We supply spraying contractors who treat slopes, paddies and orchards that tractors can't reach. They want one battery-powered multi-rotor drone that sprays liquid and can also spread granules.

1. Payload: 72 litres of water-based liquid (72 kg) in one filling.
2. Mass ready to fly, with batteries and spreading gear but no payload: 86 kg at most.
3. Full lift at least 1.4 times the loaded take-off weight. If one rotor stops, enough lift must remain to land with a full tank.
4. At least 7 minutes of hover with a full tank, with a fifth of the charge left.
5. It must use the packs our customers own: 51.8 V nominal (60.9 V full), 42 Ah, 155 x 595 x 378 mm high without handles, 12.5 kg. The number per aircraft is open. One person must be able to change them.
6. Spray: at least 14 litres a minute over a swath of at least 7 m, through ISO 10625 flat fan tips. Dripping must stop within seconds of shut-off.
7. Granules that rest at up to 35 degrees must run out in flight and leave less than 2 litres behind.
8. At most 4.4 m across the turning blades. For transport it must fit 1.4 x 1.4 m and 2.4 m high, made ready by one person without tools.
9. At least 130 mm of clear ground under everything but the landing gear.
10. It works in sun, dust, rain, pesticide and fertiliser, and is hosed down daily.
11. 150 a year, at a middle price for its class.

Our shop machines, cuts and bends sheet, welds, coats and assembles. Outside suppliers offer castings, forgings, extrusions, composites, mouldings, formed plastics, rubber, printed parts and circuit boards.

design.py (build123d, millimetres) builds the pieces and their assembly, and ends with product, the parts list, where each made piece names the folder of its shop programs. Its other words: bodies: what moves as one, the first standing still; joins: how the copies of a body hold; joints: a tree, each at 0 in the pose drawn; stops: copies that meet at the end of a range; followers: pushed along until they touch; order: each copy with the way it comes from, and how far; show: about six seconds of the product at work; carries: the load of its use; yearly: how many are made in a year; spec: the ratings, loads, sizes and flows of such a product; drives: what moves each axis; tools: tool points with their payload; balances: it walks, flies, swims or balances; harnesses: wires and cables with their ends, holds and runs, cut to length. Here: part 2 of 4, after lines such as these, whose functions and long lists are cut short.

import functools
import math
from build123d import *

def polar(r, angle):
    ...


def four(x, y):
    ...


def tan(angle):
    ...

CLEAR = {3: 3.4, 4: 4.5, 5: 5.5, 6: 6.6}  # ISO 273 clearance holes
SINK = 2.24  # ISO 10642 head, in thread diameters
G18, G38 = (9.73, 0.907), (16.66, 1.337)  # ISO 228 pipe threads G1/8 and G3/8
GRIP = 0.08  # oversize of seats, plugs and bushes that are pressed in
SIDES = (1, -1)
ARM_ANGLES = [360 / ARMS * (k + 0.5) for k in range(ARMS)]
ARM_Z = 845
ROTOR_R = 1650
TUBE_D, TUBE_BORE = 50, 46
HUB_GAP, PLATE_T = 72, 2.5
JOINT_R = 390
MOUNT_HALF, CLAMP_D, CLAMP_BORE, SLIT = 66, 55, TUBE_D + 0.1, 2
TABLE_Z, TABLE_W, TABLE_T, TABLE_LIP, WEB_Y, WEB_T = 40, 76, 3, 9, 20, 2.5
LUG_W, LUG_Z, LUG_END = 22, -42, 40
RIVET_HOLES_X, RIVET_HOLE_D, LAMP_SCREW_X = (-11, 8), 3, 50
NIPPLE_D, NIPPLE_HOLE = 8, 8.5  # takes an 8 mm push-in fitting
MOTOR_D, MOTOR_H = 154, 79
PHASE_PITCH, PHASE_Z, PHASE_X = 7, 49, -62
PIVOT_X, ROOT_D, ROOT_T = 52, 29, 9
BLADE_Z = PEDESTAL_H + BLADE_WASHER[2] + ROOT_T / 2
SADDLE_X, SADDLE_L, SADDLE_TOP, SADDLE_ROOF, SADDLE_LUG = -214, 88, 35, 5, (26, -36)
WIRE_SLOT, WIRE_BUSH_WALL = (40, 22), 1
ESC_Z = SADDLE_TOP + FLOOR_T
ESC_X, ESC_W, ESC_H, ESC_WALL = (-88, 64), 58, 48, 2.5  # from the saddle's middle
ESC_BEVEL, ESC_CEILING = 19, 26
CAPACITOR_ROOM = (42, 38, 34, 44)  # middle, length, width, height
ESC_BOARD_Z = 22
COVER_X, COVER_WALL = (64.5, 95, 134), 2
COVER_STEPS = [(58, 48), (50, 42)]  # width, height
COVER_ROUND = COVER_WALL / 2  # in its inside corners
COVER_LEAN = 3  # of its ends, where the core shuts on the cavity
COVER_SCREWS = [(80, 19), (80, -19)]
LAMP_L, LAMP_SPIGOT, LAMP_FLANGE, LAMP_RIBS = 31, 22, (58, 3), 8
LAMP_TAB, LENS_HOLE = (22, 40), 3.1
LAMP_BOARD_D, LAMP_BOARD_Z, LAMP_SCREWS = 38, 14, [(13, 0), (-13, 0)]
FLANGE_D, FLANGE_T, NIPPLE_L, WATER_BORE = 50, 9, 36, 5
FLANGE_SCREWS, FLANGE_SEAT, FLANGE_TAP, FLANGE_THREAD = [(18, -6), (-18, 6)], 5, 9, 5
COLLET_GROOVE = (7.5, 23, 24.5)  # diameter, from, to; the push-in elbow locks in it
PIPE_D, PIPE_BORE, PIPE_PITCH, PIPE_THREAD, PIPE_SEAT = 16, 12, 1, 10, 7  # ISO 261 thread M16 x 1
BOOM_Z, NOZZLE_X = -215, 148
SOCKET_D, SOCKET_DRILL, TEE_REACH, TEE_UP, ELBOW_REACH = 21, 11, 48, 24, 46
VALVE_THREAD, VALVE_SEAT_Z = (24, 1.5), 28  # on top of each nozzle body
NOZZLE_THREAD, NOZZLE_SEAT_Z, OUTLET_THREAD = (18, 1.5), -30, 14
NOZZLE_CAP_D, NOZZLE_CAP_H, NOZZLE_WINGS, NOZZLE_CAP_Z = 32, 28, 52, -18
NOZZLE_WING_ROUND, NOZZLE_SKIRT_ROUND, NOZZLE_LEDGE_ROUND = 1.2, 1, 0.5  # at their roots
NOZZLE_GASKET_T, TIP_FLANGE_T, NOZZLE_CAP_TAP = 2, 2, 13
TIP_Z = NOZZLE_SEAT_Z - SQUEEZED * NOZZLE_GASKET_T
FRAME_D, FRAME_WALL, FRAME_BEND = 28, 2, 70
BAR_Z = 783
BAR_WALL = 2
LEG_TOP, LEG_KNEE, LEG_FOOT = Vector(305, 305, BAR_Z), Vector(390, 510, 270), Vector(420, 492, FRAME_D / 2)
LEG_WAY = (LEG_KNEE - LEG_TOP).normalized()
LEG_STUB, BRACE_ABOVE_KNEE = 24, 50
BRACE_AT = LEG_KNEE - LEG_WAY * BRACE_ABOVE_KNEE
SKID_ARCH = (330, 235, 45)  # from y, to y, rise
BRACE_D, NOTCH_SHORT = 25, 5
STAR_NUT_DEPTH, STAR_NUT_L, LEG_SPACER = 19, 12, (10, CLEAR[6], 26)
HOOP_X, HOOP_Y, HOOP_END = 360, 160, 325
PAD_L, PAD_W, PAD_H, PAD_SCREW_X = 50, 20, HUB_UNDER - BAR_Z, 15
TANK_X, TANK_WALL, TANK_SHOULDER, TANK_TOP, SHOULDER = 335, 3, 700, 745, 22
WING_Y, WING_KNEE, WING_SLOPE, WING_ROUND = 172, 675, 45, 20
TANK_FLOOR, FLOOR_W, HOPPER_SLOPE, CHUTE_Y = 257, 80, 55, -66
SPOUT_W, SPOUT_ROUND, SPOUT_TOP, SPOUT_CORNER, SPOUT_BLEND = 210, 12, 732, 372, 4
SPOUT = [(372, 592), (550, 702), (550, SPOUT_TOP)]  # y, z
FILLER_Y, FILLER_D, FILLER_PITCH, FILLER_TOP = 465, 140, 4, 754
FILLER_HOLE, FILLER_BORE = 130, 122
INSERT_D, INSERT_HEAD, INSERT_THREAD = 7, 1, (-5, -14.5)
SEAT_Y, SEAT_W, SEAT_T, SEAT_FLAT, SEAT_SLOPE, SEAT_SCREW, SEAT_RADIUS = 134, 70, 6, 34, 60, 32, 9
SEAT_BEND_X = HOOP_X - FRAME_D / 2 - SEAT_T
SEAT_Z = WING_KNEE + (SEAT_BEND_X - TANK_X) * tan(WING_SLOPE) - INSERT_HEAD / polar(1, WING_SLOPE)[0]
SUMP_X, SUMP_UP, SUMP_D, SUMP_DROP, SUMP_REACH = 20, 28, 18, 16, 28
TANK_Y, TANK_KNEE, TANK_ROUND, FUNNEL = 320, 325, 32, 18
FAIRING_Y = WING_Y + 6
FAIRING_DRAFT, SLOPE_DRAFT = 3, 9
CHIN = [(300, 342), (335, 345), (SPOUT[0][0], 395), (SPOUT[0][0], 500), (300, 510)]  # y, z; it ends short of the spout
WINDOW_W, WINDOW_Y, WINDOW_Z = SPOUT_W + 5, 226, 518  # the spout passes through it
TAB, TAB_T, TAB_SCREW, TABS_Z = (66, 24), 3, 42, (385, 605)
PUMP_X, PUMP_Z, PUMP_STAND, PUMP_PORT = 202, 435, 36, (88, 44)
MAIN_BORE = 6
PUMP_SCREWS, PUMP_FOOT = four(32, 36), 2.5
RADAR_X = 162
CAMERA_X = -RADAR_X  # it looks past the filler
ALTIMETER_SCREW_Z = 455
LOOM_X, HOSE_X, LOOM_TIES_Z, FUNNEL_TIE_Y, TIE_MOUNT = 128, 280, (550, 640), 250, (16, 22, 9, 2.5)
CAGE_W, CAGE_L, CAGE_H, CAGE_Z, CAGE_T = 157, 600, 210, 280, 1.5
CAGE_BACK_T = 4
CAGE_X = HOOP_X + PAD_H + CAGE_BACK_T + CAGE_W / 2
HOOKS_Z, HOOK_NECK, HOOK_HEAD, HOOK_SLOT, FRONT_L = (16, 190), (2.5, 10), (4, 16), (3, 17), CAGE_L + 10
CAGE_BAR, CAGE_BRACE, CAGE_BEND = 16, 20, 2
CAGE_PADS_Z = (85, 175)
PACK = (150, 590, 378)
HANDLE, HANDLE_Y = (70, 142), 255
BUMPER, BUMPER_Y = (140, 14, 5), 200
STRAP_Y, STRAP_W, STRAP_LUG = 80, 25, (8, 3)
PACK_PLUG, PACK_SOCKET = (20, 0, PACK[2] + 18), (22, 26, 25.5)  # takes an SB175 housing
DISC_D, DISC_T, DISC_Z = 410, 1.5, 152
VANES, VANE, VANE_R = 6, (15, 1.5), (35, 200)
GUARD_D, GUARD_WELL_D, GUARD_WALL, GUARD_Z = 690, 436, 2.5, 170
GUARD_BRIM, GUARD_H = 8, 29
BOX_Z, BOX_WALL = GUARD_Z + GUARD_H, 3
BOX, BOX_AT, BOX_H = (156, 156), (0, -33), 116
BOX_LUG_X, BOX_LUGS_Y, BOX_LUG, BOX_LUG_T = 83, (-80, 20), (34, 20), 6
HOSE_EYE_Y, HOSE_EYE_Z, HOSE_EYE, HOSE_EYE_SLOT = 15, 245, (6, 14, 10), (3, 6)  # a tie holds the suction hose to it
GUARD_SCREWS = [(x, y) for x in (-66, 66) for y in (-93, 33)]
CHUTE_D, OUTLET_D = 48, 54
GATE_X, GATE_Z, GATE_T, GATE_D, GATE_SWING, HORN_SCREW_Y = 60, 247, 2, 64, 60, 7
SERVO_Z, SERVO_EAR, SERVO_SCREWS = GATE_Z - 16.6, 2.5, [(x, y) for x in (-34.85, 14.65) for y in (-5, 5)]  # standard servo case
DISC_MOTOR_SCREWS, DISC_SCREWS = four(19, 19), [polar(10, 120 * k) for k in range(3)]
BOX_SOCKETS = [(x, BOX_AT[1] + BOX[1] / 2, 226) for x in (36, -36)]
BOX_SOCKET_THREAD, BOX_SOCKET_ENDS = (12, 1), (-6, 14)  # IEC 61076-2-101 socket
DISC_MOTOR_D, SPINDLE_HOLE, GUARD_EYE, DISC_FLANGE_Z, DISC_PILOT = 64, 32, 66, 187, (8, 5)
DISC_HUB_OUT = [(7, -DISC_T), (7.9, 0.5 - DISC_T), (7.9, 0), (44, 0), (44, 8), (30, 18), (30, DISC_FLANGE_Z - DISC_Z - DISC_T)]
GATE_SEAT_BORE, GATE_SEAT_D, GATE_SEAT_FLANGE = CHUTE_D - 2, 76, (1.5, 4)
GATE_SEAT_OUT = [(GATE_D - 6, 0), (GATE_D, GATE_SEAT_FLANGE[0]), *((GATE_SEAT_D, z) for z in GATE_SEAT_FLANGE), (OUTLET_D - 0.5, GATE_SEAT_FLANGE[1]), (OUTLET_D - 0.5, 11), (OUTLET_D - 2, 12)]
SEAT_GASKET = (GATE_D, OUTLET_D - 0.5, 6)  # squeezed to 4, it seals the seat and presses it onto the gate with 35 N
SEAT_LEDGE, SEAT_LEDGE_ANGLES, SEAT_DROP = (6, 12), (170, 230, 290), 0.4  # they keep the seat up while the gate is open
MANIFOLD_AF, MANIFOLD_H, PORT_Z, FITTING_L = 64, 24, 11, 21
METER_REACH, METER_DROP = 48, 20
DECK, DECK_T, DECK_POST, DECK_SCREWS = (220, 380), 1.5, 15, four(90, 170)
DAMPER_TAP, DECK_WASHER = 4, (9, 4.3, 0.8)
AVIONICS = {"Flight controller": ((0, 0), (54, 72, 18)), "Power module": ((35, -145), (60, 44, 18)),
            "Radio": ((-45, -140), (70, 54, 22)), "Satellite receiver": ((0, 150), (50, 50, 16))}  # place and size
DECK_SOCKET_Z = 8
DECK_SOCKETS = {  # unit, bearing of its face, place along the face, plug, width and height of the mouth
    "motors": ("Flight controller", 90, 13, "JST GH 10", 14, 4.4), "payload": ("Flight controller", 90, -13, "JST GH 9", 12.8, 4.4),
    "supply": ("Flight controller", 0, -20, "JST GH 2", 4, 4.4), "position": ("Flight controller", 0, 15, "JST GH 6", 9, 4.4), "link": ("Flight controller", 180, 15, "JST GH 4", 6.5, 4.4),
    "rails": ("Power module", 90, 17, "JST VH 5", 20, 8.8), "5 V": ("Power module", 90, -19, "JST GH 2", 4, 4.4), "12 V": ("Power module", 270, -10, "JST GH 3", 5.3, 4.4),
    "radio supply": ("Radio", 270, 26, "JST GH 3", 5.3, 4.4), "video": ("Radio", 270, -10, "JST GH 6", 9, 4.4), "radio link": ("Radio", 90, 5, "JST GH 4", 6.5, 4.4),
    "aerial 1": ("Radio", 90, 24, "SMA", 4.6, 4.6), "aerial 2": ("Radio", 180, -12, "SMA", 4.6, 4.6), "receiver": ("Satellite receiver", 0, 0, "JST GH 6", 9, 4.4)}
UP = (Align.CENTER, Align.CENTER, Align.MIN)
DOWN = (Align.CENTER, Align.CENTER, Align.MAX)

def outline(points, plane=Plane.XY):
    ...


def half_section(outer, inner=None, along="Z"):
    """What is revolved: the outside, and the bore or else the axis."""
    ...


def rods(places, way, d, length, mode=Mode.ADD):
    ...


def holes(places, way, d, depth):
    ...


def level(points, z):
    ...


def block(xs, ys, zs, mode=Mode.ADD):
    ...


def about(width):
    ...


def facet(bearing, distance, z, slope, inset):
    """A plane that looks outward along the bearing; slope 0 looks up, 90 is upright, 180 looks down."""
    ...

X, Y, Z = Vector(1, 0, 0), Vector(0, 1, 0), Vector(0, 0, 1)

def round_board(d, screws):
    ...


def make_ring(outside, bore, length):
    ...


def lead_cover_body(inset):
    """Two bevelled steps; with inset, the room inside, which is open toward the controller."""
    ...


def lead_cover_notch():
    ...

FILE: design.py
def cover_mouth():
    return facet(180, -COVER_X[0], 0, 90 - COVER_LEAN, 0)


def make_lead_cover():
    with BuildPart() as bosses:
        with Locations(*COVER_SCREWS):
            Cone(2.7, 3.2, COVER_STEPS[0][1], align=UP)
        add(lead_cover_body(COVER_WALL / 2), mode=Mode.INTERSECT)
    with BuildPart() as cover:
        add(lead_cover_body(0))
        add(lead_cover_body(COVER_WALL), mode=Mode.SUBTRACT)
        split(bisect_by=cover_mouth(), keep=Keep.BOTTOM)
        extrude(lead_cover_notch(), 10, dir=X, mode=Mode.SUBTRACT)
        add(bosses.part)
        fillet(cover.edges(Select.NEW), COVER_ROUND / 2)
        holes(level(COVER_SCREWS, 0), Z, 2.3, 9)
    return cover.part


def make_power_stage():
    with BuildPart() as stage:
        block((ESC_X[0] + 8, ESC_X[1] - 6), about(46), (ESC_BOARD_Z, ESC_BOARD_Z + 2))
        with Locations((-32, 0, ESC_BOARD_Z + 2)):
            with GridLocations(15, 14, 6, 3):
                Box(11, 10, ESC_CEILING - ESC_BOARD_Z - 2, align=UP)  # transistors
        rods([(CAPACITOR_ROOM[0] - 13, s * 7.5, ESC_BOARD_Z + 8) for s in SIDES], X, 13, 26)  # capacitors
        block((-66, -56), about(10), (ESC_BOARD_Z - 1.5, ESC_BOARD_Z))  # processor
        for k in (-1, 0, 1):
            block((ESC_X[1] - 16, ESC_X[1] - 12), (k * PHASE_PITCH - 2.8, k * PHASE_PITCH + 2.8), (PHASE_Z - ESC_Z - 3, ESC_BOARD_Z))  # phase tabs
    return stage.part


# Tip lamp

LAMP_ROOM = [(41.4, -LAMP_SPIGOT), (40, LAMP_L - 5), (36, LAMP_L - 3)]


def lens_moulding():
    with BuildPart() as rib:
        with BuildSketch(Plane.XY.offset(LAMP_FLANGE[1])):
            with Locations((25, 0)):
                Rectangle(7, 2.4)
        with BuildSketch(Plane.XY.offset(LAMP_L - 11)):
            with Locations((23.5, 0)):
                Rectangle(4, 1.8)
        loft()
    with BuildPart() as lens:
        revolve(half_section([(TUBE_BORE - 0.7, -LAMP_SPIGOT), (TUBE_BORE - 0.2, 0), (LAMP_FLANGE[0], 0), (LAMP_FLANGE[0] - 0.2, LAMP_FLANGE[1]), (47.5, LAMP_FLANGE[1]), (46, LAMP_L)]), Axis.Z)
        fillet(lens.edges().sort_by(Axis.Z)[-1], 5)
        revolve(half_section([(26, LAMP_L - 1), (30, LAMP_L)], [(18, LAMP_L - 1), (14, LAMP_L)]), Axis.Z, mode=Mode.SUBTRACT)  # ring prism
        with PolarLocations(0, LAMP_RIBS, 180 / LAMP_RIBS):
            add(rib.part)
        block((LAMP_FLANGE[0] / 2 - 4, LAMP_TAB[1]), about(LAMP_TAB[0]), (0, LAMP_FLANGE[1]))
        with BuildSketch(Plane.XY.offset(LAMP_FLANGE[1])):
            with Locations((LAMP_TAB[1] - 1.5, 0)):
                Rectangle(3, LAMP_TAB[0])
        extrude(amount=11, taper=1.5)
        revolve(half_section(LAMP_ROOM), Axis.Z, mode=Mode.SUBTRACT)
        with Locations(*level(LAMP_SCREWS, LAMP_BOARD_Z)):
            Cone(2.9, 3.2, LAMP_L - 2 - LAMP_BOARD_Z, align=UP)
        holes(level(LAMP_SCREWS, LAMP_BOARD_Z), Z, 2.3, 11)
    return lens.part


def make_lamp_lens():
    with BuildPart() as lens:
        add(lens_moulding())
        holes([(0, -TUBE_D / 2, LAMP_SCREW_X - MOUNT_HALF)], Y, LENS_HOLE, TUBE_D)
    return lens.part


def make_lamp_board():
    return round_board(LAMP_BOARD_D, LAMP_SCREWS)


# Spray boom

STEM_FLANGE_OUT = [(FLANGE_D - 3, -FLANGE_T), (FLANGE_D, 1.5 - FLANGE_T), (FLANGE_D, 0), (NIPPLE_D, 0), (NIPPLE_D, NIPPLE_L - 1), (NIPPLE_D - 1, NIPPLE_L)]
STEM_TOP = LUG_Z - FLANGE_T + FLANGE_THREAD
STEM_L = STEM_TOP - (BOOM_Z + TEE_UP - PIPE_SEAT)
BOOM_TUBE_L = NOZZLE_X - ELBOW_REACH - TEE_REACH + 2 * PIPE_SEAT


def make_stem_flange():
    with BuildPart() as flange:
        revolve(half_section(STEM_FLANGE_OUT), Axis.Z)
        revolve(half_section(*([(d, z) for z in COLLET_GROOVE[1:]] for d in (NIPPLE_D, COLLET_GROOVE[0]))), Axis.Z, mode=Mode.SUBTRACT)
        holes([(0, 0, -FLANGE_T)], Z, WATER_BORE, FLANGE_T + NIPPLE_L)
        holes([(0, 0, -FLANGE_T)], Z, PIPE_D - PIPE_PITCH, PIPE_SEAT)
        holes([(0, 0, -FLANGE_T)], Z, PIPE_D, FLANGE_THREAD)
        holes(level(FLANGE_SCREWS, 0), -Z, CLEAR[4], FLANGE_T)
        holes(level(FLANGE_SCREWS, -FLANGE_SEAT), -Z, 8, FLANGE_T)
    return flange.part


def pipe_outline(length):
    return [(PIPE_D - 1.4, 0), (PIPE_D, 0.7), (PIPE_D, length - 0.7), (PIPE_D - 1.4, length)]


def pipe(length):
    with BuildPart() as tube:
        revolve(half_section(pipe_outline(length), [(PIPE_BORE, 0), (PIPE_BORE, length)]), Axis.Z)
    return tube.part


def make_stem():
    return pipe(STEM_L)


def make_boom_tube():
    return pipe(BOOM_TUBE_L)


def branch_outside(reach):
    return [(PIPE_D - 1, 0), (PIPE_D - 1, max(reach - 24, 3)), (SOCKET_D, max(reach - 22, 8)), (SOCKET_D, reach - 0.05), (PIPE_D, reach)]


def branch_core(reach, start):
    """The pin that forms a branch's waterway and the socket that is tapped for the pipe."""
    return [(7, start), (8, reach - 23), (13.5, reach - 19.5), (PIPE_D - PIPE_PITCH - 0.5, reach - 12), (PIPE_D - PIPE_PITCH - 0.2, reach + 1)]


def tapped_socket(way, reach):
    holes([way * reach], -way, PIPE_D, PIPE_SEAT + 2)
    holes([way * reach], -way, PIPE_D - PIPE_PITCH, SOCKET_DRILL)


TEE_INLET = [(9, -4.5), (10, 5), (13.5, 7.5), *branch_core(TEE_UP, 0)[3:]]
VALVE_WELL = ([(18, -4), (19, VALVE_SEAT_Z + 1)], [(11.5, -4), (10.5, VALVE_SEAT_Z + 1)])
NOZZLE_OUTLET = [(11, NOZZLE_SEAT_Z - 1), (10, -8), (7, -5), (6, VALVE_SEAT_Z + 1)]


def tee_outside():
    with BuildPart() as tee:
        revolve(half_section(branch_outside(TEE_REACH), along="X"), Axis.X)
        mirror(about=Plane.YZ)
        revolve(half_section([(1, -8.8), (PIPE_D - 2, -8.5), (PIPE_D, -8), (PIPE_D, 5), (SOCKET_D, 8.5), *branch_outside(TEE_UP)[3:]]), Axis.Z)
    return tee.part


def make_boom_tee():
    with BuildPart() as tee:
        add(tee_outside())
        revolve(half_section(TEE_INLET), Axis.Z, mode=Mode.SUBTRACT)
        for s in SIDES:
            revolve(half_section([(d, s * a) for d, a in branch_core(TEE_REACH, 2)], along="X"), Axis.X, mode=Mode.SUBTRACT)
            tapped_socket(X * s, TEE_REACH)
        tapped_socket(Z, TEE_UP)
    return tee.part


def nozzle_outside():
    with BuildPart() as body:
        revolve(half_section(branch_outside(ELBOW_REACH), along="X"), Axis.X)
        revolve(half_section([(11, NOZZLE_SEAT_Z), (NOZZLE_THREAD[0], NOZZLE_SEAT_Z + 0.2), (NOZZLE_THREAD[0], -8.5), (VALVE_THREAD[0], -6),
                              (VALVE_THREAD[0], VALVE_SEAT_Z - 0.5), (VALVE_THREAD[0] - 5, VALVE_SEAT_Z)]), Axis.Z)
    return body.part


def make_nozzle_body():
    with BuildPart() as body:
        add(nozzle_outside())
        revolve(half_section(*VALVE_WELL), Axis.Z, mode=Mode.SUBTRACT)  # the liquid rises round the valve's seat
        revolve(half_section(NOZZLE_OUTLET), Axis.Z, mode=Mode.SUBTRACT)
        revolve(half_section(branch_core(ELBOW_REACH, 7), along="X"), Axis.X, mode=Mode.SUBTRACT)
        tapped_socket(X, ELBOW_REACH)
    return body.part


CAP_LEDGE = TIP_Z - TIP_FLANGE_T - NOZZLE_CAP_Z


def cap_moulding():
    with BuildPart() as cap:
        revolve(half_section([(NOZZLE_CAP_D + 2, -NOZZLE_CAP_H), (NOZZLE_CAP_D - 0.2, 0)]), Axis.Z)
        for z, width, thick in ((-NOZZLE_CAP_H, NOZZLE_WINGS, 4), (0, NOZZLE_WINGS - 3, 2.9)):
            with BuildSketch(Plane.XY.offset(z)):
                Rectangle(width, thick)
        loft(ruled=True)
        fillet(cap.faces().filter_by(GeomType.CONE).edges().filter_by(GeomType.CIRCLE, reverse=True), NOZZLE_WING_ROUND)
        revolve(half_section([(NOZZLE_WINGS + 1, -NOZZLE_CAP_H), (NOZZLE_WINGS + 1, -11), (NOZZLE_CAP_D - 1, -3.5), (NOZZLE_CAP_D - 8, 0)]), Axis.Z, mode=Mode.INTERSECT)
        revolve(half_section([(NOZZLE_CAP_D - 2.5, -NOZZLE_CAP_H), (NOZZLE_CAP_D - 4.5, -3.5)]), Axis.Z, mode=Mode.SUBTRACT)  # skirt that guards the tip
        revolve(half_section([(NOZZLE_THREAD[0] + 4.4, CAP_LEDGE - 2.5), (NOZZLE_THREAD[0] + 5, -3)]), Axis.Z)
        fillet(cap.faces().filter_by(Plane.XY).sort_by(Axis.Z)[-2].edges(), NOZZLE_SKIRT_ROUND)
        revolve(half_section([(16.2, CAP_LEDGE), (16.5, 0)]), Axis.Z, mode=Mode.SUBTRACT)
        fillet(cap.edges(Select.LAST).sort_by(Axis.Z)[0], NOZZLE_LEDGE_ROUND)
        holes([(0, 0, 0)], -Z, 11, NOZZLE_CAP_H)
    return cap.part


def make_nozzle_cap():
    with BuildPart() as cap:
        add(cap_moulding())
        holes([(0, 0, 0)], -Z, NOZZLE_THREAD[0], NOZZLE_CAP_TAP)
    return cap.part


def make_spray_tip():
    with BuildPart() as tip:
        revolve(half_section([(8, -13), (10.6, -10), (10.6, -TIP_FLANGE_T), (15, -TIP_FLANGE_T), (15, 0)], [(1.2, -13), (1.2, -10), (6, -7), (6, 0)]), Axis.Z)
        extrude(outline([(-1.2, -13), (1.2, -13), (0, -10.5)], Plane.YZ), 6, both=True, mode=Mode.SUBTRACT)  # fan slot
    return tip.part


def make_drip_valve():
    with BuildPart() as valve:
        revolve(half_section([(22, -17), (26, -10), (37, -8), (37, 8), (30, 11)]), Axis.Z)
        rods([(*polar(18, 45 * k), -7) for k in range(8)], Z, 5, 14)
        holes([(0, 0, 0)], Z, VALVE_THREAD[0], 11)
        holes([(0, 0, 0)], -Z, 18, 1.5)  # the diaphragm's lift
    return valve.part


def make_hose_elbow():
    with BuildPart() as elbow:
        rods([(0, 0, 7)], -Z, 14, 28.9)
        rods([(0, 0, 0)], -X, 13, 24)
        holes([(0, 0, LUG_Z + NIPPLE_L)], -Z, NIPPLE_D - GRIP, 20)
        holes([(0, 0, 3)], -Z, 6, 20)
        holes([(0, 0, 0)], -X, WATER_BORE, 24)
    return elbow.part


# Landing frame

def skid_path():
    half = [LEG_TOP - LEG_WAY * LEG_STUB, LEG_KNEE, LEG_FOOT, Vector(LEG_FOOT.X, SKID_ARCH[0], LEG_FOOT.Z), Vector(LEG_FOOT.X, SKID_ARCH[1], LEG_FOOT.Z + SKID_ARCH[2])]
    return half + [Vector(p.X, -p.Y, p.Z) for p in reversed(half)]


def hoop_path():
    return [Vector(HOOP_X, 0, HOOP_END - BAR_Z), Vector(HOOP_X, 0, 0), Vector(-HOOP_X, 0, 0), Vector(-HOOP_X, 0, HOOP_END - BAR_Z)]


def bent_tube(points):
    with BuildPart() as tube:
        with BuildLine() as path:
            FilletPolyline(*points, radius=FRAME_BEND)
        with BuildSketch(Plane(points[0], z_dir=points[1] - points[0])):
            Circle(FRAME_D / 2)
            Circle(FRAME_D / 2 - FRAME_WALL, mode=Mode.SUBTRACT)
        sweep(path=path.wire())
    return tube.part


def make_skid():
    with BuildPart() as skid:
        add(bent_tube(skid_path()))
        holes([(BRACE_AT.X - FRAME_D, s * BRACE_AT.Y, BRACE_AT.Z) for s in SIDES], X, CLEAR[6], 2 * FRAME_D)
        holes([(BRACE_AT.X, s * BRACE_AT.Y, BRACE_AT.Z) for s in SIDES], X, LEG_SPACER[0] + 0.3, FRAME_D)
    return skid.part


def make_tank_hoop():
    return bent_tube(hoop_path())


LEG_SPLAY = math.degrees(math.asin(LEG_WAY.X))
LEG_RAKE = math.degrees(math.atan2(LEG_WAY.Y, -LEG_WAY.Z))


def notch_way(s):
    return Vector(s * LEG_WAY.X, 0, -polar(1, LEG_SPLAY)[0])


def notched_tube(d, wall, half):
    """A cross tube whose ends are notched to lie on the legs."""
    with BuildPart() as tube:
        rods([(NOTCH_SHORT - half, 0, 0)], X, d, 2 * (half - NOTCH_SHORT))
        holes([(-half, 0, 0)], X, d - 2 * wall, 2 * half)
        for s in SIDES:
            holes([X * s * half - notch_way(s) * d], notch_way(s), FRAME_D, 2 * d)
    return tube.part


def make_top_bar():
    return notched_tube(FRAME_D, BAR_WALL, LEG_TOP.X)


def make_leg_brace():
    return notched_tube(BRACE_D, FRAME_WALL, BRACE_AT.X)


def make_leg_spacer():
    return make_ring(*LEG_SPACER)


def pad_profile():
    with BuildSketch() as profile:
        with Locations((0, PAD_H)):
            Rectangle(PAD_W, PAD_H - 11, align=(Align.CENTER, Align.MAX))
        Circle(FRAME_D / 2, mode=Mode.SUBTRACT)
    return profile.sketch


def make_frame_pad():
    with BuildPart() as pad:
        extrude(Plane.YZ * pad_profile(), PAD_L / 2, both=True)
        holes([(s * PAD_SCREW_X, 0, 0) for s in SIDES], Z, 5, PAD_H)
    return pad.part


def make_bar_pad():
    return make_frame_pad()  # in steel, to be welded to the top bars


SEAT_WAY = Vector(-polar(1, WING_SLOPE)[0], 0, -polar(1, WING_SLOPE)[1])
SEAT_NORMAL = Vector(-SEAT_WAY.Z, 0, SEAT_WAY.X)
SEAT_BEND = 90 - WING_SLOPE


def make_tank_seat():
    with BuildPart() as seat:
        with BuildSketch(Plane.XZ) as section:
            end, heel = SEAT_WAY * SEAT_SLOPE, (SEAT_T, -SEAT_T * tan(SEAT_BEND / 2))
            under = end + SEAT_NORMAL * SEAT_T
            Polygon((0, SEAT_FLAT), (0, 0), (end.X, end.Z), (under.X, under.Z), heel, (SEAT_T, SEAT_FLAT), align=None)
            fillet(section.vertices().sort_by_distance((*heel, 0))[0], SEAT_RADIUS + SEAT_T)
            fillet(section.vertices().sort_by_distance((0, 0, 0))[0], SEAT_RADIUS)
        extrude(amount=SEAT_W / 2, both=True)
        holes([SEAT_WAY * SEAT_SCREW], SEAT_NORMAL, CLEAR[6], SEAT_T)
    return seat.part


def make_fairing_tab():
    """Its origin is the screw's hole, and x points away from the hoop."""
    with BuildPart() as tab:
        with BuildSketch():
            with Locations((TAB[1] / 2, 0)):
                RectangleRounded(*TAB, 4, align=(Align.MAX, Align.CENTER))
        extrude(amount=TAB_T)
        holes([(0, 0, 0)], Z, CLEAR[6], TAB_T)
    return tab.part


# Tank

END_SLOPES = [math.degrees(math.atan2(SPOUT[0][1] - TANK_FLOOR, SPOUT[0][0] - s * CHUTE_Y - FLOOR_W / 2)) for s in SIDES]  # rear, front


def hopper_walls(inset):
    """The two sides, the rear and the front; each plane starts at the floor's edge."""
    walls = ((0, 0, HOPPER_SLOPE), (180, 0, HOPPER_SLOPE), (90, CHUTE_Y, END_SLOPES[0]), (270, -CHUTE_Y, END_SLOPES[1]))
    return [facet(bearing, middle + FLOOR_W / 2, TANK_FLOOR, 180 - slope, inset) for bearing, middle, slope in walls]


@functools.cache
def tank_body(inset):
    """The tank's outside, or with inset the room in it."""
    with BuildPart() as hopper:
        with BuildSketch(Plane.YZ) as side:
            Polygon(*((CHUTE_Y + y, TANK_FLOOR) for y in about(FLOOR_W)), *SPOUT, *((-y, z) for y, z in reversed(SPOUT)), align=None)
            if inset:
                offset(amount=-inset, kind=Kind.INTERSECTION)
            fillet([side.vertices().sort_by_distance((s * SPOUT[0][0], SPOUT[0][1], 0))[0] for s in SIDES], TANK_ROUND + inset)
        extrude(amount=SPOUT_W / 2 - inset, both=True)
        for wall in (*hopper_walls(inset)[:2], *(facet(bearing, SPOUT_CORNER, 0, 90, inset) for bearing in (35, 145, 215, 325))):
            split(bisect_by=wall, keep=Keep.BOTTOM)
        fillet(hopper.edges() - hopper.faces().filter_by(GeomType.CYLINDER).edges().filter_by(Axis.X), SPOUT_ROUND - inset)
    with BuildPart() as body:
        block(about(2 * (TANK_X - inset)), about(2 * (WING_Y - inset)), (WING_KNEE - TANK_X + SPOUT_W / 4, TANK_TOP - inset))
        for bearing in (0, 180):
            split(bisect_by=facet(bearing, TANK_X, WING_KNEE, 180 - WING_SLOPE, inset), keep=Keep.BOTTOM)
            split(bisect_by=facet(bearing, TANK_X, TANK_SHOULDER, SHOULDER, inset), keep=Keep.BOTTOM)
        fillet(body.edges(), WING_ROUND - inset)
        split(bisect_by=Plane.XY.offset(WING_KNEE - (TANK_X - SPOUT_W / 2 + 2 * SPOUT_BLEND) * tan(WING_SLOPE)))  # the wings end inside the hopper
        add(hopper.part)
        fillet(body.edges(Select.NEW), SPOUT_BLEND + inset)
    return body.part


def turned_half(point, s):
    return Vector(s * point.X, point.Y, point.Z)


SEAT_INSERTS = [(turned_half(Vector(SEAT_BEND_X, y, SEAT_Z) + SEAT_WAY * SEAT_SCREW - SEAT_NORMAL * INSERT_HEAD, s), turned_half(SEAT_NORMAL, s)) for y in (SEAT_Y, -SEAT_Y) for s in SIDES]
BOX_INSERTS = [(Vector(s * BOX_LUG_X, y, TANK_FLOOR + (BOX_LUG_X - FLOOR_W / 2) * tan(HOPPER_SLOPE)), wall.z_dir) for s, wall in zip(SIDES, hopper_walls(0)) for y in BOX_LUGS_Y]
TANK_INSERTS = SEAT_INSERTS + BOX_INSERTS
FRONT_WALL = hopper_walls(0)[3]
SUMPS = [Plane(FRONT_WALL.origin + X * s * SUMP_X + X.cross(FRONT_WALL.z_dir) * -SUMP_UP, x_dir=(X * s).cross(-FRONT_WALL.z_dir), z_dir=-FRONT_WALL.z_dir) for s in SIDES]  # y points along the outlet
FILLERS = [(0, s * FILLER_Y) for s in SIDES]


def insert_holes(inserts):
    for place, out in inserts:
        holes([place + out], -out, INSERT_D, 2 * TANK_WALL)


def make_tank():
    with BuildPart() as tank:
        add(tank_body(0))
        add(tank_body(TANK_WALL), mode=Mode.SUBTRACT)
        holes([(0, CHUTE_Y, TANK_FLOOR)], Z, OUTLET_D, 2 * TANK_WALL)
        holes([sump.origin for sump in SUMPS], -FRONT_WALL.z_dir, SUMP_D, 2 * TANK_WALL)
        holes(level(FILLERS, SPOUT_TOP), -Z, FILLER_HOLE, 2 * TANK_WALL)
        insert_holes(TANK_INSERTS)
    return tank.part


SIDE_NORMAL, SIDE_WAY = Vector(*polar(1, FAIRING_DRAFT)), Vector(*polar(1, 90 + FAIRING_DRAFT))
SIDE_AT = Vector(HOOP_X, HOOP_Y) - SIDE_NORMAL * (FRAME_D / 2 + TAB_T + INSERT_HEAD)  # the tabs lie between the hoop and the fairing's side


@functools.cache
def fairing_body(inset, skirt=0):
    """The rear fairing's outside, or with inset its inside."""
    with BuildPart() as chin:
        with BuildSketch(Plane.YZ):
            Polygon(*CHIN, align=None)
            if inset:
                offset(amount=-inset, kind=Kind.INTERSECTION)
        extrude(amount=SPOUT_W, both=True)
        for bearing in (FAIRING_DRAFT, 180 - FAIRING_DRAFT):
            split(bisect_by=facet(bearing, SIDE_NORMAL.dot(Vector(SPOUT_W / 2, TANK_Y)), 0, 90, inset), keep=Keep.BOTTOM)
        fillet(chin.edges() - chin.edges().group_by(Axis.Y)[0], SPOUT_ROUND - inset)
    with BuildPart() as body:
        block(about(2 * HOOP_X), (FAIRING_Y - 2 * TANK_ROUND, TANK_Y - inset), (0, BAR_Z))
        split(bisect_by=facet(90, FAIRING_Y, TANK_TOP, FAIRING_DRAFT, inset), keep=Keep.BOTTOM)
        for z, slope, turn in ((TANK_KNEE, 180 - FUNNEL, SLOPE_DRAFT), (TANK_SHOULDER, SHOULDER, SLOPE_DRAFT), (TANK_KNEE, 90, FAIRING_DRAFT)):
            split(bisect_by=facet(90, TANK_Y, z, slope, inset), keep=Keep.BOTTOM)
            for bearing in (turn, 180 - turn):
                split(bisect_by=facet(bearing, Vector(*polar(1, turn)).dot(SIDE_AT), z, slope, inset), keep=Keep.BOTTOM)
        fillet(body.edges() - body.faces().sort_by(Axis.Y)[0].edges(), TANK_ROUND - inset)
        add(chin.part)
        fillet(body.edges(Select.NEW), SPOUT_BLEND + inset)
        split(bisect_by=Plane.ZX.offset(FAIRING_Y - skirt))
    return body.part


FUNNEL_NORMAL = Vector(0, polar(1, FUNNEL)[1], -polar(1, FUNNEL)[0])
TAB_INSERTS = [(turned_half(SIDE_AT + SIDE_WAY * TAB_SCREW + Z * z, s), turned_half(SIDE_NORMAL, s)) for s in SIDES for z in TABS_Z]
PUMP_INSERTS = [(Vector(s * PUMP_X + x, TANK_Y, PUMP_Z + z), Y) for s in SIDES for x, z in PUMP_SCREWS]
ALTIMETER_INSERTS = [(Vector(s * PAD_SCREW_X, CHIN[2][0], ALTIMETER_SCREW_Z), Y) for s in SIDES]
TIE_INSERTS = [(turned_half(Vector(place), s), out) for s in SIDES for place, out in (
    ((LOOM_X, FUNNEL_TIE_Y, TANK_KNEE - (TANK_Y - FUNNEL_TIE_Y) * tan(FUNNEL)), FUNNEL_NORMAL), *(((LOOM_X, TANK_Y, z), Y) for z in LOOM_TIES_Z), ((HOSE_X, TANK_Y, LOOM_TIES_Z[1]), Y))]
REAR_INSERTS = TAB_INSERTS + PUMP_INSERTS + ALTIMETER_INSERTS + TIE_INSERTS


def fairing(inserts):
    with BuildPart() as shell:
        add(fairing_body(0))
        add(fairing_body(TANK_WALL), mode=Mode.SUBTRACT)
        with BuildSketch(Plane.XZ.offset(-WINDOW_Y)):
            with Locations((0, WINDOW_Z)):
                RectangleRounded(WINDOW_W, BAR_Z - WINDOW_Z, SPOUT_ROUND, align=(Align.CENTER, Align.MIN))
        extrude(amount=TANK_Y, dir=Y, mode=Mode.SUBTRACT)
        insert_holes(inserts)
    return shell.part


def make_rear_fairing():
    return fairing(REAR_INSERTS)


def make_front_fairing():
    return fairing(TAB_INSERTS)


def make_filler_neck():
    height = FILLER_TOP - SPOUT_TOP
    with BuildPart() as neck:
        revolve(half_section([(FILLER_HOLE - 1, -TANK_WALL), (FILLER_HOLE, 1 - TANK_WALL), (FILLER_HOLE, 0), (FILLER_D, 0), (FILLER_D, height)]), Axis.Z)
        holes([(0, 0, height)], -Z, FILLER_BORE, height + TANK_WALL)
    return neck.part


def make_filler_cap():
    with BuildPart() as cap:
        revolve(half_section([(FILLER_D + 36, -19), (FILLER_D + 34, 3), (FILLER_D + 26, 6), (30, 6), (26, 11)]), Axis.Z)
        rods([(*polar(FILLER_D / 2 + 16, 20 * k), -18) for k in range(18)], Z, 9, 20)
        holes([(0, 0, 0)], -Z, FILLER_D, 20)
        holes([(0, 0, 0)], Z, 3, 11)  # breather
    return cap.part


def make_tank_insert():
    with BuildPart() as insert:
        collar = [(INSERT_D, -4.5), (9.5, -4.5), (9.5, -TANK_WALL - 0.3), (INSERT_D, -TANK_WALL - 0.1)]
        revolve(half_section([(INSERT_D, INSERT_THREAD[1] - 2), *collar, (INSERT_D, 0), (12, 0), (12, INSERT_HEAD)]), Axis.Z)
        holes([(0, 0, INSERT_HEAD)], -Z, 5, INSERT_HEAD - INSERT_THREAD[1])
    return insert.part


def make_sump_elbow():
    with BuildPart() as elbow:
        revolve(half_section([(20, -27), (20, -3), (26, -3), (26, 0), (SUMP_D, 0), (SUMP_D, TANK_WALL + 0.2), (SUMP_D + 1, TANK_WALL + 0.2), (SUMP_D - 1, 6)]), Axis.Z)
        rods([(0, 0, -SUMP_DROP)], Y, 18, SUMP_REACH)
        holes([(0, 0, 6)], -Z, 10, 28)
        holes([(0, 0, -SUMP_DROP)], Y, MAIN_BORE, SUMP_REACH)
    return elbow.part


def make_pump():
    """Its foot stands on z = 0 and its head points along x."""
    with BuildPart() as pump:
        rods([(-52, 0, PUMP_STAND)], X, 56, 108)
        for angle in range(0, 360, 45):
            y, z = polar(27, angle)
            rods([(-50, y, PUMP_STAND + z)], X, 7, 104)  # cooling ribs
        feet = [(x, 0) for x, y in PUMP_SCREWS if y > 0]
        with BuildSketch():
            with Locations(*feet):
                SlotCenterToCenter(2 * PUMP_SCREWS[0][1], 12, rotation=90)
        extrude(amount=PUMP_FOOT)
        with Locations(*feet):
            Box(12, 44, 16, align=UP)
        with BuildSketch(Plane.YZ.offset(56)):
            with Locations((0, PUMP_STAND)):
                RectangleRounded(60, 60, 12)
        extrude(amount=20)
        rods([(76, 0, PUMP_STAND)], X, 52, 25)
        rods([(76, y, PUMP_STAND + z) for y, z in four(21, 21)], X, 9, 22)
        rods([(101, 0, PUMP_STAND)], X, 26, 4)
        rods([(PUMP_PORT[0], -PUMP_PORT[1], PUMP_STAND)], Y, 18, 2 * PUMP_PORT[1])
        holes([(PUMP_PORT[0], -PUMP_PORT[1], PUMP_STAND)], Y, MAIN_BORE, 2 * PUMP_PORT[1])
        holes(level(PUMP_SCREWS, 0), Z, CLEAR[5], PUMP_FOOT)
    return pump.part


def make_flow_meter():
    with BuildPart() as meter:
        with BuildSketch():
            RectangleRounded(56, 36, 8)
        extrude(amount=-36)
        rods([(0, 0, 0)], Z, G38[0], 9)
        rods([(-METER_REACH, 0, -METER_DROP)], X, 20, 2 * METER_REACH)
        holes([(-METER_REACH, 0, -METER_DROP)], X, MAIN_BORE, 2 * METER_REACH)
        holes([(0, 0, -METER_DROP)], Z, 11, 40)
    return meter.part

def make_hose_fitting():
    with BuildPart() as fitting:
        revolve(half_section([(G18[0], -6), (G18[0], 0), (13.8, 0), (13.8, 18.5), (11, 18.5), (11, FITTING_L)]), Axis.Z)
        with BuildSketch():
            RegularPolygon(7, 6, major_radius=False)
        extrude(amount=5)
        holes([(0, 0, -6)], Z, 6, 6 + FITTING_L)
    return fitting.part


# Battery cages

def braced_windows(bays, low, high):
    """Four triangles a bay, which leave a frame and a cross."""
    with BuildSketch() as windows:
        for start, end in bays:
            width, height = end - start, high - low
            with BuildSketch(mode=Mode.PRIVATE) as bay:
                Rectangle(width, height)
                for s in SIDES:
                    Rectangle(2 * height, CAGE_BRACE, rotation=s * math.degrees(math.atan2(height, width)), mode=Mode.SUBTRACT)
                fillet(bay.vertices(), 2)
            with Locations(((start + end) / 2, (low + high) / 2)):
                add(bay.sketch)
    return windows.sketch


CAGE_SCREWS = [(y, z + s * PAD_SCREW_X) for y in (HOOP_Y, -HOOP_Y) for z in CAGE_PADS_Z for s in SIDES]


def cage_end_windows():
    return braced_windows([about(CAGE_W + 2 * CAGE_T - 2 * CAGE_BAR)], CAGE_BAR, CAGE_H - CAGE_BAR)


def cage_hooks():
    with BuildSketch() as hooks:
        for x, size in ((0, HOOK_NECK), (HOOK_NECK[0], HOOK_HEAD)):
            with Locations(*[(CAGE_W / 2 + x, z) for z in HOOKS_Z]):
                Rectangle(*size, align=Align.MIN)
        fillet(hooks.vertices().group_by(Axis.X)[-1], 2)
    return hooks.sketch


def make_cage_tray():
    with BuildPart() as tray:
        with BuildSketch(Plane.YZ):
            RectangleRounded(CAGE_L, 2 * CAGE_H, CAGE_BEND + CAGE_T, align=(Align.CENTER, Align.MIN))
            with Locations((0, CAGE_H)):
                RectangleRounded(CAGE_L - 2 * CAGE_T, 2 * (CAGE_H - CAGE_T), CAGE_BEND, mode=Mode.SUBTRACT)
                Rectangle(CAGE_L, CAGE_H, align=(Align.CENTER, Align.MIN), mode=Mode.SUBTRACT)
        extrude(amount=CAGE_W / 2, both=True)
        for y in about(CAGE_L - CAGE_T):
            extrude(Plane.XZ.offset(y) * cage_hooks(), CAGE_T / 2, both=True)
        extrude(Plane.XZ * cage_end_windows(), CAGE_L, both=True, mode=Mode.SUBTRACT)
    return tray.part


def cage_side(length, thickness):
    posts = [CAGE_BAR / 2 - CAGE_L / 2, -HOOP_Y, 0, HOOP_Y, CAGE_L / 2 - CAGE_BAR / 2]
    with BuildPart() as side:
        with BuildSketch():
            RectangleRounded(length, CAGE_H, CAGE_BEND + CAGE_T, align=(Align.CENTER, Align.MIN))
            with Locations((STRAP_Y, 0)), GridLocations(STRAP_W + 1 + STRAP_LUG[0], 0, 2, 1):
                RectangleRounded(STRAP_LUG[0], 2 * STRAP_LUG[1], 1)  # the strap runs between these
        extrude(amount=thickness)
        bays = [(a + CAGE_BAR / 2, b - CAGE_BAR / 2) for a, b in zip(posts, posts[1:])]
        extrude(braced_windows(bays, CAGE_BAR, CAGE_H - CAGE_BAR), thickness, dir=Z, mode=Mode.SUBTRACT)
    return side.part


def make_cage_back():
    with BuildPart() as back:
        add(cage_side(CAGE_L, CAGE_BACK_T))
        with Locations(*level(CAGE_SCREWS, CAGE_BACK_T)):
            CounterSinkHole(CLEAR[5] / 2, SINK * 5 / 2, counter_sink_angle=90)
    return back.part


def make_cage_front():
    """It lifts off its hooks, so that the pack slides out under the open arms."""
    with BuildPart() as front:
        add(cage_side(FRONT_L, CAGE_T))
        with Locations(*[(y, z + HOOK_NECK[1]) for y in about(CAGE_L - CAGE_T) for z in HOOKS_Z]):
            Box(*HOOK_SLOT, CAGE_T, align=(Align.CENTER, Align.MAX, Align.MIN), mode=Mode.SUBTRACT)
    return front.part


def make_cage_bumper():
    with BuildPart() as bumper:
        with BuildSketch():
            RectangleRounded(*BUMPER[:2], 2)
        extrude(amount=BUMPER[2])
    return bumper.part


def make_battery():
    """Its socket looks toward -x."""
    width, length, height = PACK
    with BuildPart() as pack:
        with BuildSketch():
            RectangleRounded(width, length, 6)
        extrude(amount=height - 52)
        with BuildSketch(Plane.XY.offset(height)):
            RectangleRounded(width + 5, length + 5, 8)
        extrude(amount=-52)
        chamfer(pack.edges().group_by(Axis.Z)[-1] + pack.edges().group_by(Axis.Z)[0], 3)
        block((PACK_PLUG[0], PACK_PLUG[0] + 50), about(64), (height, height + 35))
        with Locations(PACK_PLUG), GridLocations(0, PACK_SOCKET[1] + 2.5, 1, 2):
            Box(*PACK_SOCKET, align=(Align.MIN, Align.CENTER, Align.CENTER), mode=Mode.SUBTRACT)
    return pack.part


def make_battery_handle():
    with BuildPart() as handle:
        with BuildSketch(Plane.XZ):
            RectangleRounded(HANDLE[0], 2 * HANDLE[1], 28)
            RectangleRounded(HANDLE[0] - 48, 2 * HANDLE[1] - 36, 9, mode=Mode.SUBTRACT)
            split(bisect_by=Plane.XZ, keep=Keep.BOTTOM)
        extrude(amount=5, both=True)
    return handle.part


def make_battery_strap():
    top, width = CAGE_T + PACK[2], CAGE_BACK_T + CAGE_W + CAGE_T
    with BuildPart() as strap:
        with BuildSketch(Plane.XZ):
            with Locations(((CAGE_T - CAGE_BACK_T) / 2, top / 2)):
                RectangleRounded(width + 3, top + 3, 1.5)
                Rectangle(width, top, mode=Mode.SUBTRACT)
        extrude(amount=STRAP_W / 2, both=True)
        block((20, 55), about(STRAP_W + 5), (top + 1, top + 7))  # cam buckle
    return strap.part


# Spreader

def on_gate(points):
    """From the servo's frame, whose long end points along -x, into the spreader's."""
    return [(GATE_X + y, CHUTE_Y - x) for x, y in points]


def make_spreader_box():
    ledge = GATE_Z + GATE_T + GATE_SEAT_FLANGE[0] - SEAT_DROP - BOX_Z
    lugs = [Plane(place + out * INSERT_HEAD - Z * BOX_Z, x_dir=(Z - out * out.Z), z_dir=out) for place, out in BOX_INSERTS]  # x points up the hopper's wall
    with BuildPart() as hopper:
        block(about(2 * BOX[0]), about(2 * BOX[1]), (TANK_FLOOR - INSERT_HEAD, TANK_FLOOR + BOX_H))
        for wall in hopper_walls(-INSERT_HEAD):
            split(bisect_by=wall, keep=Keep.BOTTOM)
    with BuildPart() as box:
        with BuildSketch():
            with Locations(BOX_AT):
                RectangleRounded(*BOX, 14)
        extrude(amount=BOX_H)
        with BuildSketch(*lugs):
            with Locations((BOX_LUG[1] / 2, 0)):
                RectangleRounded(*BOX_LUG, 6, align=(Align.MAX, Align.CENTER))
        extrude(amount=BOX_LUG_T)
        with BuildSketch(Plane.XY.offset(BOX_WALL)):
            with Locations(BOX_AT):
                RectangleRounded(BOX[0] - 2 * BOX_WALL, BOX[1] - 2 * BOX_WALL, 14 - BOX_WALL)
        extrude(amount=BOX_H, mode=Mode.SUBTRACT)
        add(Pos(0, 0, -BOX_Z) * hopper.part, mode=Mode.SUBTRACT)  # the rim follows the hopper
        with Locations(*[Pos(0, HOSE_EYE_Y, HOSE_EYE_Z - BOX_Z) * Location((s * BOX[0] / 2, 0), 90 - 90 * s) for s in SIDES]):
            Box(*HOSE_EYE, align=(Align.MIN, Align.CENTER, Align.CENTER))
            Box(*HOSE_EYE_SLOT, HOSE_EYE[2], align=(Align.MIN, Align.CENTER, Align.CENTER), mode=Mode.SUBTRACT)
        rods([(0, CHUTE_Y, 0)], Z, CHUTE_D + 2 * BOX_WALL, GATE_Z - 0.3 - BOX_Z)
        holes([(0, CHUTE_Y, 0)], Z, CHUTE_D, BOX_H)
        with Locations(*[Pos(0, CHUTE_Y) * Location(polar(GATE_SEAT_D / 2 - 2, angle), angle) for angle in SEAT_LEDGE_ANGLES]):
            Box(*SEAT_LEDGE, ledge, align=UP)
        with Locations(*on_gate([(SERVO_SCREWS[0][0] - 1, 0), (SERVO_SCREWS[2][0] + 1, 0)])):
            Box(20, 10, SERVO_Z - BOX_Z, align=UP)
        holes(level(on_gate(SERVO_SCREWS), SERVO_Z - BOX_Z), -Z, 2.7, 13)
        rods(level(GUARD_SCREWS, 0), Z, 10, 15)
        holes(level(GUARD_SCREWS, 0), Z, 2.7, 13)
        holes([(0, 0, 0)], Z, SPINDLE_HOLE, BOX_WALL)
        holes(level(DISC_MOTOR_SCREWS, 0), Z, CLEAR[4], BOX_WALL)
        for lug in lugs:
            holes([lug.origin], lug.z_dir, CLEAR[5], BOX_LUG_T)
        holes([(x, y, z - BOX_Z) for x, y, z in BOX_SOCKETS], -Y, BOX_SOCKET_THREAD[0] + 0.3, BOX_WALL)
    return box.part


def guard_section(inset, skirt=0):
    """Half of the dish: a lip, a flat brim and a raised well over the disc."""
    with BuildSketch(Plane.XZ) as section:
        corners = [(GUARD_D / 2 + 2, -10), (GUARD_D / 2 - 2, GUARD_BRIM), (GUARD_WELL_D / 2 + 2, GUARD_BRIM), (GUARD_WELL_D / 2 - 2, GUARD_H)]
        Polygon((-10, -10), *corners, (-10, GUARD_H), align=None)
        fillet(section.vertices().filter_by(lambda v: v.X > 0 and v.Y > 0), 6)
        if inset:
            offset(amount=-inset)
        with Locations((0, -skirt)):
            Rectangle(GUARD_D, GUARD_D, align=Align.MIN, mode=Mode.INTERSECT)
    return section.sketch


def make_disc_guard():
    with BuildPart() as guard:
        revolve(guard_section(0), Axis.Z)
        revolve(guard_section(GUARD_WALL), Axis.Z, mode=Mode.SUBTRACT)
        holes([(0, 0, 0)], Z, GUARD_EYE, GUARD_H)
        holes([(0, CHUTE_Y, 0)], Z, CHUTE_D, GUARD_H)
        holes(level(GUARD_SCREWS, 0), Z, 4, GUARD_H)
    return guard.part


def make_spreader_disc():
    with BuildPart() as disc:
        Cylinder(DISC_D / 2, DISC_T, align=UP)
        holes([(0, 0, 0)], Z, 8.2, DISC_T)
        holes(level(DISC_SCREWS, 0), Z, CLEAR[4], DISC_T)
    return disc.part


def make_vane():
    leg, wall = VANE
    with BuildPart() as vane:
        extrude(outline([(0, 0), (leg, 0), (leg, wall), (wall, wall), (wall, leg), (0, leg)], Plane.YZ), VANE_R[1] - VANE_R[0], dir=X)
    return vane.part


def make_disc_hub():
    with BuildPart() as hub:
        revolve(half_section(DISC_HUB_OUT), Axis.Z)
        holes(level(DISC_SCREWS, 0), Z, CLEAR[4], DISC_FLANGE_Z)
        holes([(0, 0, DISC_HUB_OUT[-1][1])], -Z, *DISC_PILOT)
    return hub.part


def make_gate():
    with BuildPart() as gate:
        with BuildSketch() as plan:
            with Locations((-GATE_X, 0)):
                Circle(GATE_D / 2)
            with Locations((-GATE_X / 2, 0)):
                SlotCenterToCenter(GATE_X, 26)
            fillet(plan.vertices().filter_by(lambda v: -GATE_X < v.X < -5 and abs(v.Y) > 1), 10)
        extrude(amount=GATE_T)
        holes([(0, s * HORN_SCREW_Y, 0) for s in SIDES], Z, CLEAR[3], GATE_T)
    return gate.part


def make_gate_seat():
    with BuildPart() as seat:
        revolve(half_section(GATE_SEAT_OUT, [(GATE_SEAT_BORE, 0), (GATE_SEAT_BORE, GATE_SEAT_OUT[-1][1])]), Axis.Z)
    return seat.part


def make_seat_gasket():
    return make_ring(*SEAT_GASKET)


def make_disc_motor():
    with BuildPart() as motor:
        revolve(half_section([(SPINDLE_HOLE - 0.4, -BOX_WALL), (SPINDLE_HOLE - 0.4, 0), (DISC_MOTOR_D, 0), (DISC_MOTOR_D, 38), (DISC_MOTOR_D - 8, 42)]), Axis.Z)
        holes([(0, 0, -BOX_WALL)], Z, 12.1, 20)
        holes(level(DISC_MOTOR_SCREWS, 0), Z, 4, 10)
    return motor.part


def make_disc_spindle():
    with BuildPart() as spindle:
        revolve(half_section([(DISC_PILOT[0] - 0.05, -3), (DISC_PILOT[0] - 0.05, 0), (28, 0), (28, 8), (12, 8), (12, BOX_Z - DISC_FLANGE_Z + 19)]), Axis.Z)
        holes(level(DISC_SCREWS, 0), Z, 4, 8)
    return spindle.part


def make_box_socket():
    (back, mouth), d = BOX_SOCKET_ENDS, BOX_SOCKET_THREAD[0]
    with BuildPart() as socket:
        revolve(half_section([(17, back), (17, -BOX_WALL), (d, -BOX_WALL), (d, mouth)]), Axis.Z)
        holes([(0, 0, mouth)], -Z, 8.4, 9)
        rods([(*polar(2.5, angle), mouth - 9) for angle in (45, 135, 315)], Z, 1, 8)
    return socket.part


def make_gate_servo():
    with BuildPart() as case:
        block((-30.3, 10.1), about(20), (-26.7, 10))
        block((-37.35, 17.15), about(20), (0, SERVO_EAR))
        rods([(0, 0, 10)], Z, 13, 1.6)
        holes(level(SERVO_SCREWS, 0), Z, 4.4, SERVO_EAR)
        holes([(0, 0, 11.6)], -Z, 6, 6)
    return case.part


def make_servo_horn():
    with BuildPart() as horn:
        revolve(half_section([(5.9, 6), (5.9, 12.1), (20, 12.1), (20, GATE_Z - SERVO_Z)]), Axis.Z)
        holes([(0, s * HORN_SCREW_Y, 12.1) for s in SIDES], Z, 3, 5)
    return horn.part


# Sensors and avionics; those on pads have their ear on z = 0 and look along z

def sensor_ear():
    with BuildSketch() as ear:
        with Locations((0, -4)):
            RectangleRounded(PAD_L, 26, 4)
        with Locations(*[(s * PAD_SCREW_X, 0) for s in SIDES]):
            Circle(CLEAR[5] / 2, mode=Mode.SUBTRACT)
    return ear.sketch


def make_radar():
    with BuildPart() as radar:
        extrude(outline([(-44, -58), (44, -58), (50, -8), (-50, -8)]), 26, dir=Z)
        fillet(radar.edges().filter_by(Axis.Z), 4)
        chamfer(radar.edges().group_by(Axis.Z)[-1], 2)
        extrude(sensor_ear(), PLATE_T)
    return radar.part


def make_altimeter():
    with BuildPart() as radar:
        block(about(80), (-50, -8), (0, 32))
        fillet(radar.edges().filter_by(Axis.Y), 5)
        extrude(sensor_ear(), PLATE_T)
    return radar.part


def make_camera():
    with BuildPart() as camera:
        with BuildSketch():
            with Locations((0, -22)):
                RectangleRounded(110, 28, 8)
        extrude(amount=28)
        rods([(0, -22, 28)], Z, 18, 7)
        holes([(0, -22, 35)], -Z, 12, 2)
        holes([(s * 36, -22, 28) for s in SIDES], -Z, 20, 2)  # night lights
        extrude(sensor_ear(), PLATE_T)
    return camera.part


def socket_mouth(socket):
    """In its unit's frame; x points out of the socket."""
    unit, bearing, along = DECK_SOCKETS[socket][:3]
    return Rot(0, 0, bearing) * Pos(AVIONICS[unit][1][bearing // 90 % 2] / 2, along, DECK_SOCKET_Z)


def make_avionics_case(name):
    with BuildPart() as case:
        Box(*AVIONICS[name][1], align=UP)
        fillet(case.edges().filter_by(Axis.Z), 4)
        chamfer(case.edges().group_by(Axis.Z)[-1], 1.5)
        if name in ("Radio", "Power module"):
            with Locations((0, 0, AVIONICS[name][1][2])):
                with GridLocations(6, 0, 7, 1):
                    Box(3, 32, 3, align=DOWN, mode=Mode.SUBTRACT)  # cooling grooves
        for socket, (unit, *_, width, height) in DECK_SOCKETS.items():
            if unit == name:
                with Locations(socket_mouth(socket)):
                    Box(14, width, height, mode=Mode.SUBTRACT)
    return case.part


def make_aerial():
    with BuildPart() as aerial:
        revolve(half_section([(6, -10), (6, 0), (11, 0), (11, 6), (10, 30), (6, 78), (4, 80)]), Axis.Z)
    return aerial.part


# Standard parts

def screw(d, length, head, key):
    with BuildPart() as part:
        revolve(half_section([(0.78 * d, -length), (d, 0.11 * d - length), *head]), Axis.Z)
        with BuildSketch(Plane.XY.offset(head[-1][1])):
            RegularPolygon(key / 2, 6, major_radius=False)
        extrude(amount=-0.4 * d, mode=Mode.SUBTRACT)
    return part.part


SMALL_KEY = {3: 2, 4: 2.5, 5: 3, 6: 4}


@functools.cache
def make_cap_screw(d, length):
    head, key = {3: (5.5, 2.5), 4: (7, 3), 5: (8.5, 4), 6: (10, 5)}[d]
    return screw(d, length, [(d, 0), (head, 0), (head, 0.9 * d), (0.9 * head, d)], key)


@functools.cache
def make_button_screw(d, length):
    head = {3: 5.7, 4: 7.6, 5: 9.5, 6: 10.5}[d]
    return screw(d, length, [(d, 0), (head, 0), (head, 0.08 * d), (0.9 * head, 0.22 * d), (0.48 * head, 0.55 * d)], SMALL_KEY[d])


@functools.cache
def make_sunk_screw(d, length):
    return screw(d, length, [(d, -0.62 * d), (SINK * d, 0)], SMALL_KEY[d])


def make_set_screw(d, length):
    return screw(d, length, [(d, 0)], d / 2)


@functools.cache
def make_tapping_screw(d, length):
    with BuildPart() as part:
        revolve(half_section([(0.2 * d, -length), (d, 0.8 * d - length), (d, 0), (1.9 * d, 0), (1.9 * d, 0.48 * d), (1.25 * d, 0.83 * d)]), Axis.Z)
        with Locations((0, 0, 0.83 * d)):
            for angle in (0, 90):
                Box(d, 0.22 * d, 0.35 * d, rotation=(0, 0, angle), align=DOWN, mode=Mode.SUBTRACT)
    return part.part


def make_hexagon(flats, length, d, stud=0, depth=9):
    """A nut or standoff; with a stud it is tapped at the top only."""
    with BuildPart() as part:
        with BuildSketch():
            RegularPolygon(flats / 2, 6, major_radius=False)
        extrude(amount=length)
        holes([(0, 0, length)], -Z, d, min(length, depth))
        if stud:
            rods([(0, 0, 0)], -Z, d, stud)
        else:
            holes([(0, 0, 0)], Z, d, min(length, depth))
    return part.part


def make_dowel(d, length):
    with BuildPart() as pin:
        Cylinder(d / 2, length, align=UP)
        chamfer(pin.edges().filter_by(GeomType.CIRCLE), 0.5)
    return pin.part


def make_damper():
    with BuildPart() as damper:
        Cylinder(7.5, DECK_POST, align=UP)
        holes([(0, 0, 0), (0, 0, DECK_POST - DAMPER_TAP)], Z, 4, DAMPER_TAP)
    return damper.part


def make_grommet(length, width):
    with BuildPart() as grommet:
        for grow, z, height, mode in ((1.6, -2, 2, Mode.ADD), (0, 0, PLATE_T, Mode.ADD), (5, PLATE_T, 2, Mode.ADD), (-5, -2, PLATE_T + 4, Mode.SUBTRACT)):
            with BuildSketch(Plane.XY.offset(z)):
                if length > width:
                    SlotOverall(length + grow, width + grow)
                else:
                    Circle((width + grow) / 2)
            extrude(amount=height, mode=mode)
    return grommet.part


def make_wire_bush():
    depth = ESC_Z - TUBE_BORE / 2
    with BuildPart() as bush:
        for grow, z, mode in ((5, 0, Mode.ADD), (GRIP, -depth, Mode.ADD), (-2 * WIRE_BUSH_WALL, -depth, Mode.SUBTRACT)):
            with BuildSketch(Plane.XY.offset(z)):
                SlotOverall(*(size + grow for size in WIRE_SLOT))
            extrude(amount=WIRE_BUSH_WALL - z, mode=mode)
    return bush.part


def make_tie_mount():
    width, length, height, floor = TIE_MOUNT
    with BuildPart() as mount:
        Box(width, length, height, align=UP)
        block(about(width), about(10), (floor + 3, height - 1.5), Mode.SUBTRACT)
        holes([(0, 0, floor)], Z, 10.5, height)
        holes([(0, 0, 0)], Z, CLEAR[5], floor)
    return mount.part


def make_tube_plug():
    with BuildPart() as plug:
        bore = FRAME_D - 2 * FRAME_WALL + GRIP
        revolve(half_section([(bore - 2, -10), (bore, -8), (bore, 0), (FRAME_D, 0), (FRAME_D - 3, 3)]), Axis.Z)
        holes([(0, 0, 0)], -Z, bore - 5, 10)
    return plug.part


# Places

def facing(point, way):
    return Plane(point, z_dir=way).location


def upright(points, z):
    return [Pos(x, y, z) for x, y in points]


def inverted(points, z):
    return [Pos(x, y, z) * Rot(180, 0, 0) for x, y in points]


def each(frames, places, piece):
    return [frame * place * piece for frame in frames for place in places]


def at(places, piece):
    return [place * piece for place in places]


arms = [Pos(0, 0, ARM_Z) * Rot(0, 0, angle) for angle in ARM_ANGLES]
hinges = [arm * Pos(JOINT_R, 0, 0) for arm in arms]
tips = [arm * Pos(ROTOR_R, 0, 0) for arm in arms]
motors = [tip * Pos(0, 0, TABLE_Z) for tip in tips]
props = [motor * Pos(0, 0, MOTOR_H) * Rot(0, 0, -90) for motor in motors]
saddles = [tip * Pos(SADDLE_X, 0, 0) for tip in tips]
controllers = [saddle * Pos(0, 0, ESC_Z) for saddle in saddles]
lamps = [tip * Pos(MOUNT_HALF, 0, 0) * Rot(0, 90, 0) for tip in tips]
booms = [tip * Pos(0, 0, BOOM_Z) for tip in tips]
both_ways = [Rot(0, 0, 0), Rot(0, 0, 180)]
blade_roots = [turn * Pos(PIVOT_X, 0, BLADE_Z) for turn in both_ways]
nozzles = [boom * turn * Pos(-NOZZLE_X, 0, 0) for boom in booms for turn in both_ways]
cages = [turn * Pos(CAGE_X, 0, CAGE_Z) for turn in both_ways]
bumpers = [turn * Location((x, y, CAGE_H - CAGE_BAR / 2), angle) * Rot(90, 0, 0) for turn in both_ways
           for x, y, angle in ((0, CAGE_L / 2 - CAGE_T, 0), (CAGE_W / 2, BUMPER_Y, -90), (CAGE_W / 2, -BUMPER_Y, -90))]
leg_ends = [facing((skid_path()[0].X, s * skid_path()[0].Y, skid_path()[0].Z), (-LEG_WAY.X, -s * LEG_WAY.Y, -LEG_WAY.Z)) for s in SIDES]
brace_ends = [facing((s * BRACE_AT.X, BRACE_AT.Y, BRACE_AT.Z), X * s) for s in SIDES]
SPACER_SEAT = min(math.sqrt((FRAME_D / 2 - FRAME_WALL) ** 2 - u ** 2) / polar(1, LEG_SPLAY)[0] - v * tan(LEG_SPLAY) for u, v in (polar(LEG_SPACER[0] / 2, angle) for angle in range(90)))
BRACE_BOLT_SEAT = LEG_SPACER[2] - SPACER_SEAT
radar_pads = [turn * Pos(RADAR_X, -LEG_TOP.Y, BAR_Z) * Rot(90, 0, 0) for turn in both_ways]
camera_pad = Pos(CAMERA_X, -LEG_TOP.Y, BAR_Z) * Rot(90, 0, 0)
sensor_pads = [*radar_pads, camera_pad]
altimeter_place = Pos(0, CHIN[2][0] + INSERT_HEAD, ALTIMETER_SCREW_Z) * Rot(0, 0, 180) * Rot(90, 0, 0)
cage_pads = [Pos(s * HOOP_X, y, CAGE_Z + z) * Rot(0, s * 90, 0) for y in (HOOP_Y, -HOOP_Y) for s in SIDES for z in CAGE_PADS_Z]
pumps = [Plane((s * PUMP_X, TANK_Y + INSERT_HEAD, PUMP_Z), x_dir=X * s, z_dir=Y).location for s in SIDES]
tie_mounts = [Plane(place + out * INSERT_HEAD, x_dir=X, z_dir=out).location for place, out in TIE_INSERTS]
fairing_tabs = [Plane(place + out * INSERT_HEAD, x_dir=Z.cross(out) * math.copysign(1, out.X), z_dir=out).location for place, out in TAB_INSERTS]
ear_screws = [(s * PAD_SCREW_X, 0) for s in SIDES]
box_sockets = [facing(place, Y) for place in BOX_SOCKETS]
servo_place = Pos(GATE_X, CHUTE_Y, SERVO_Z) * Rot(0, 0, -90)
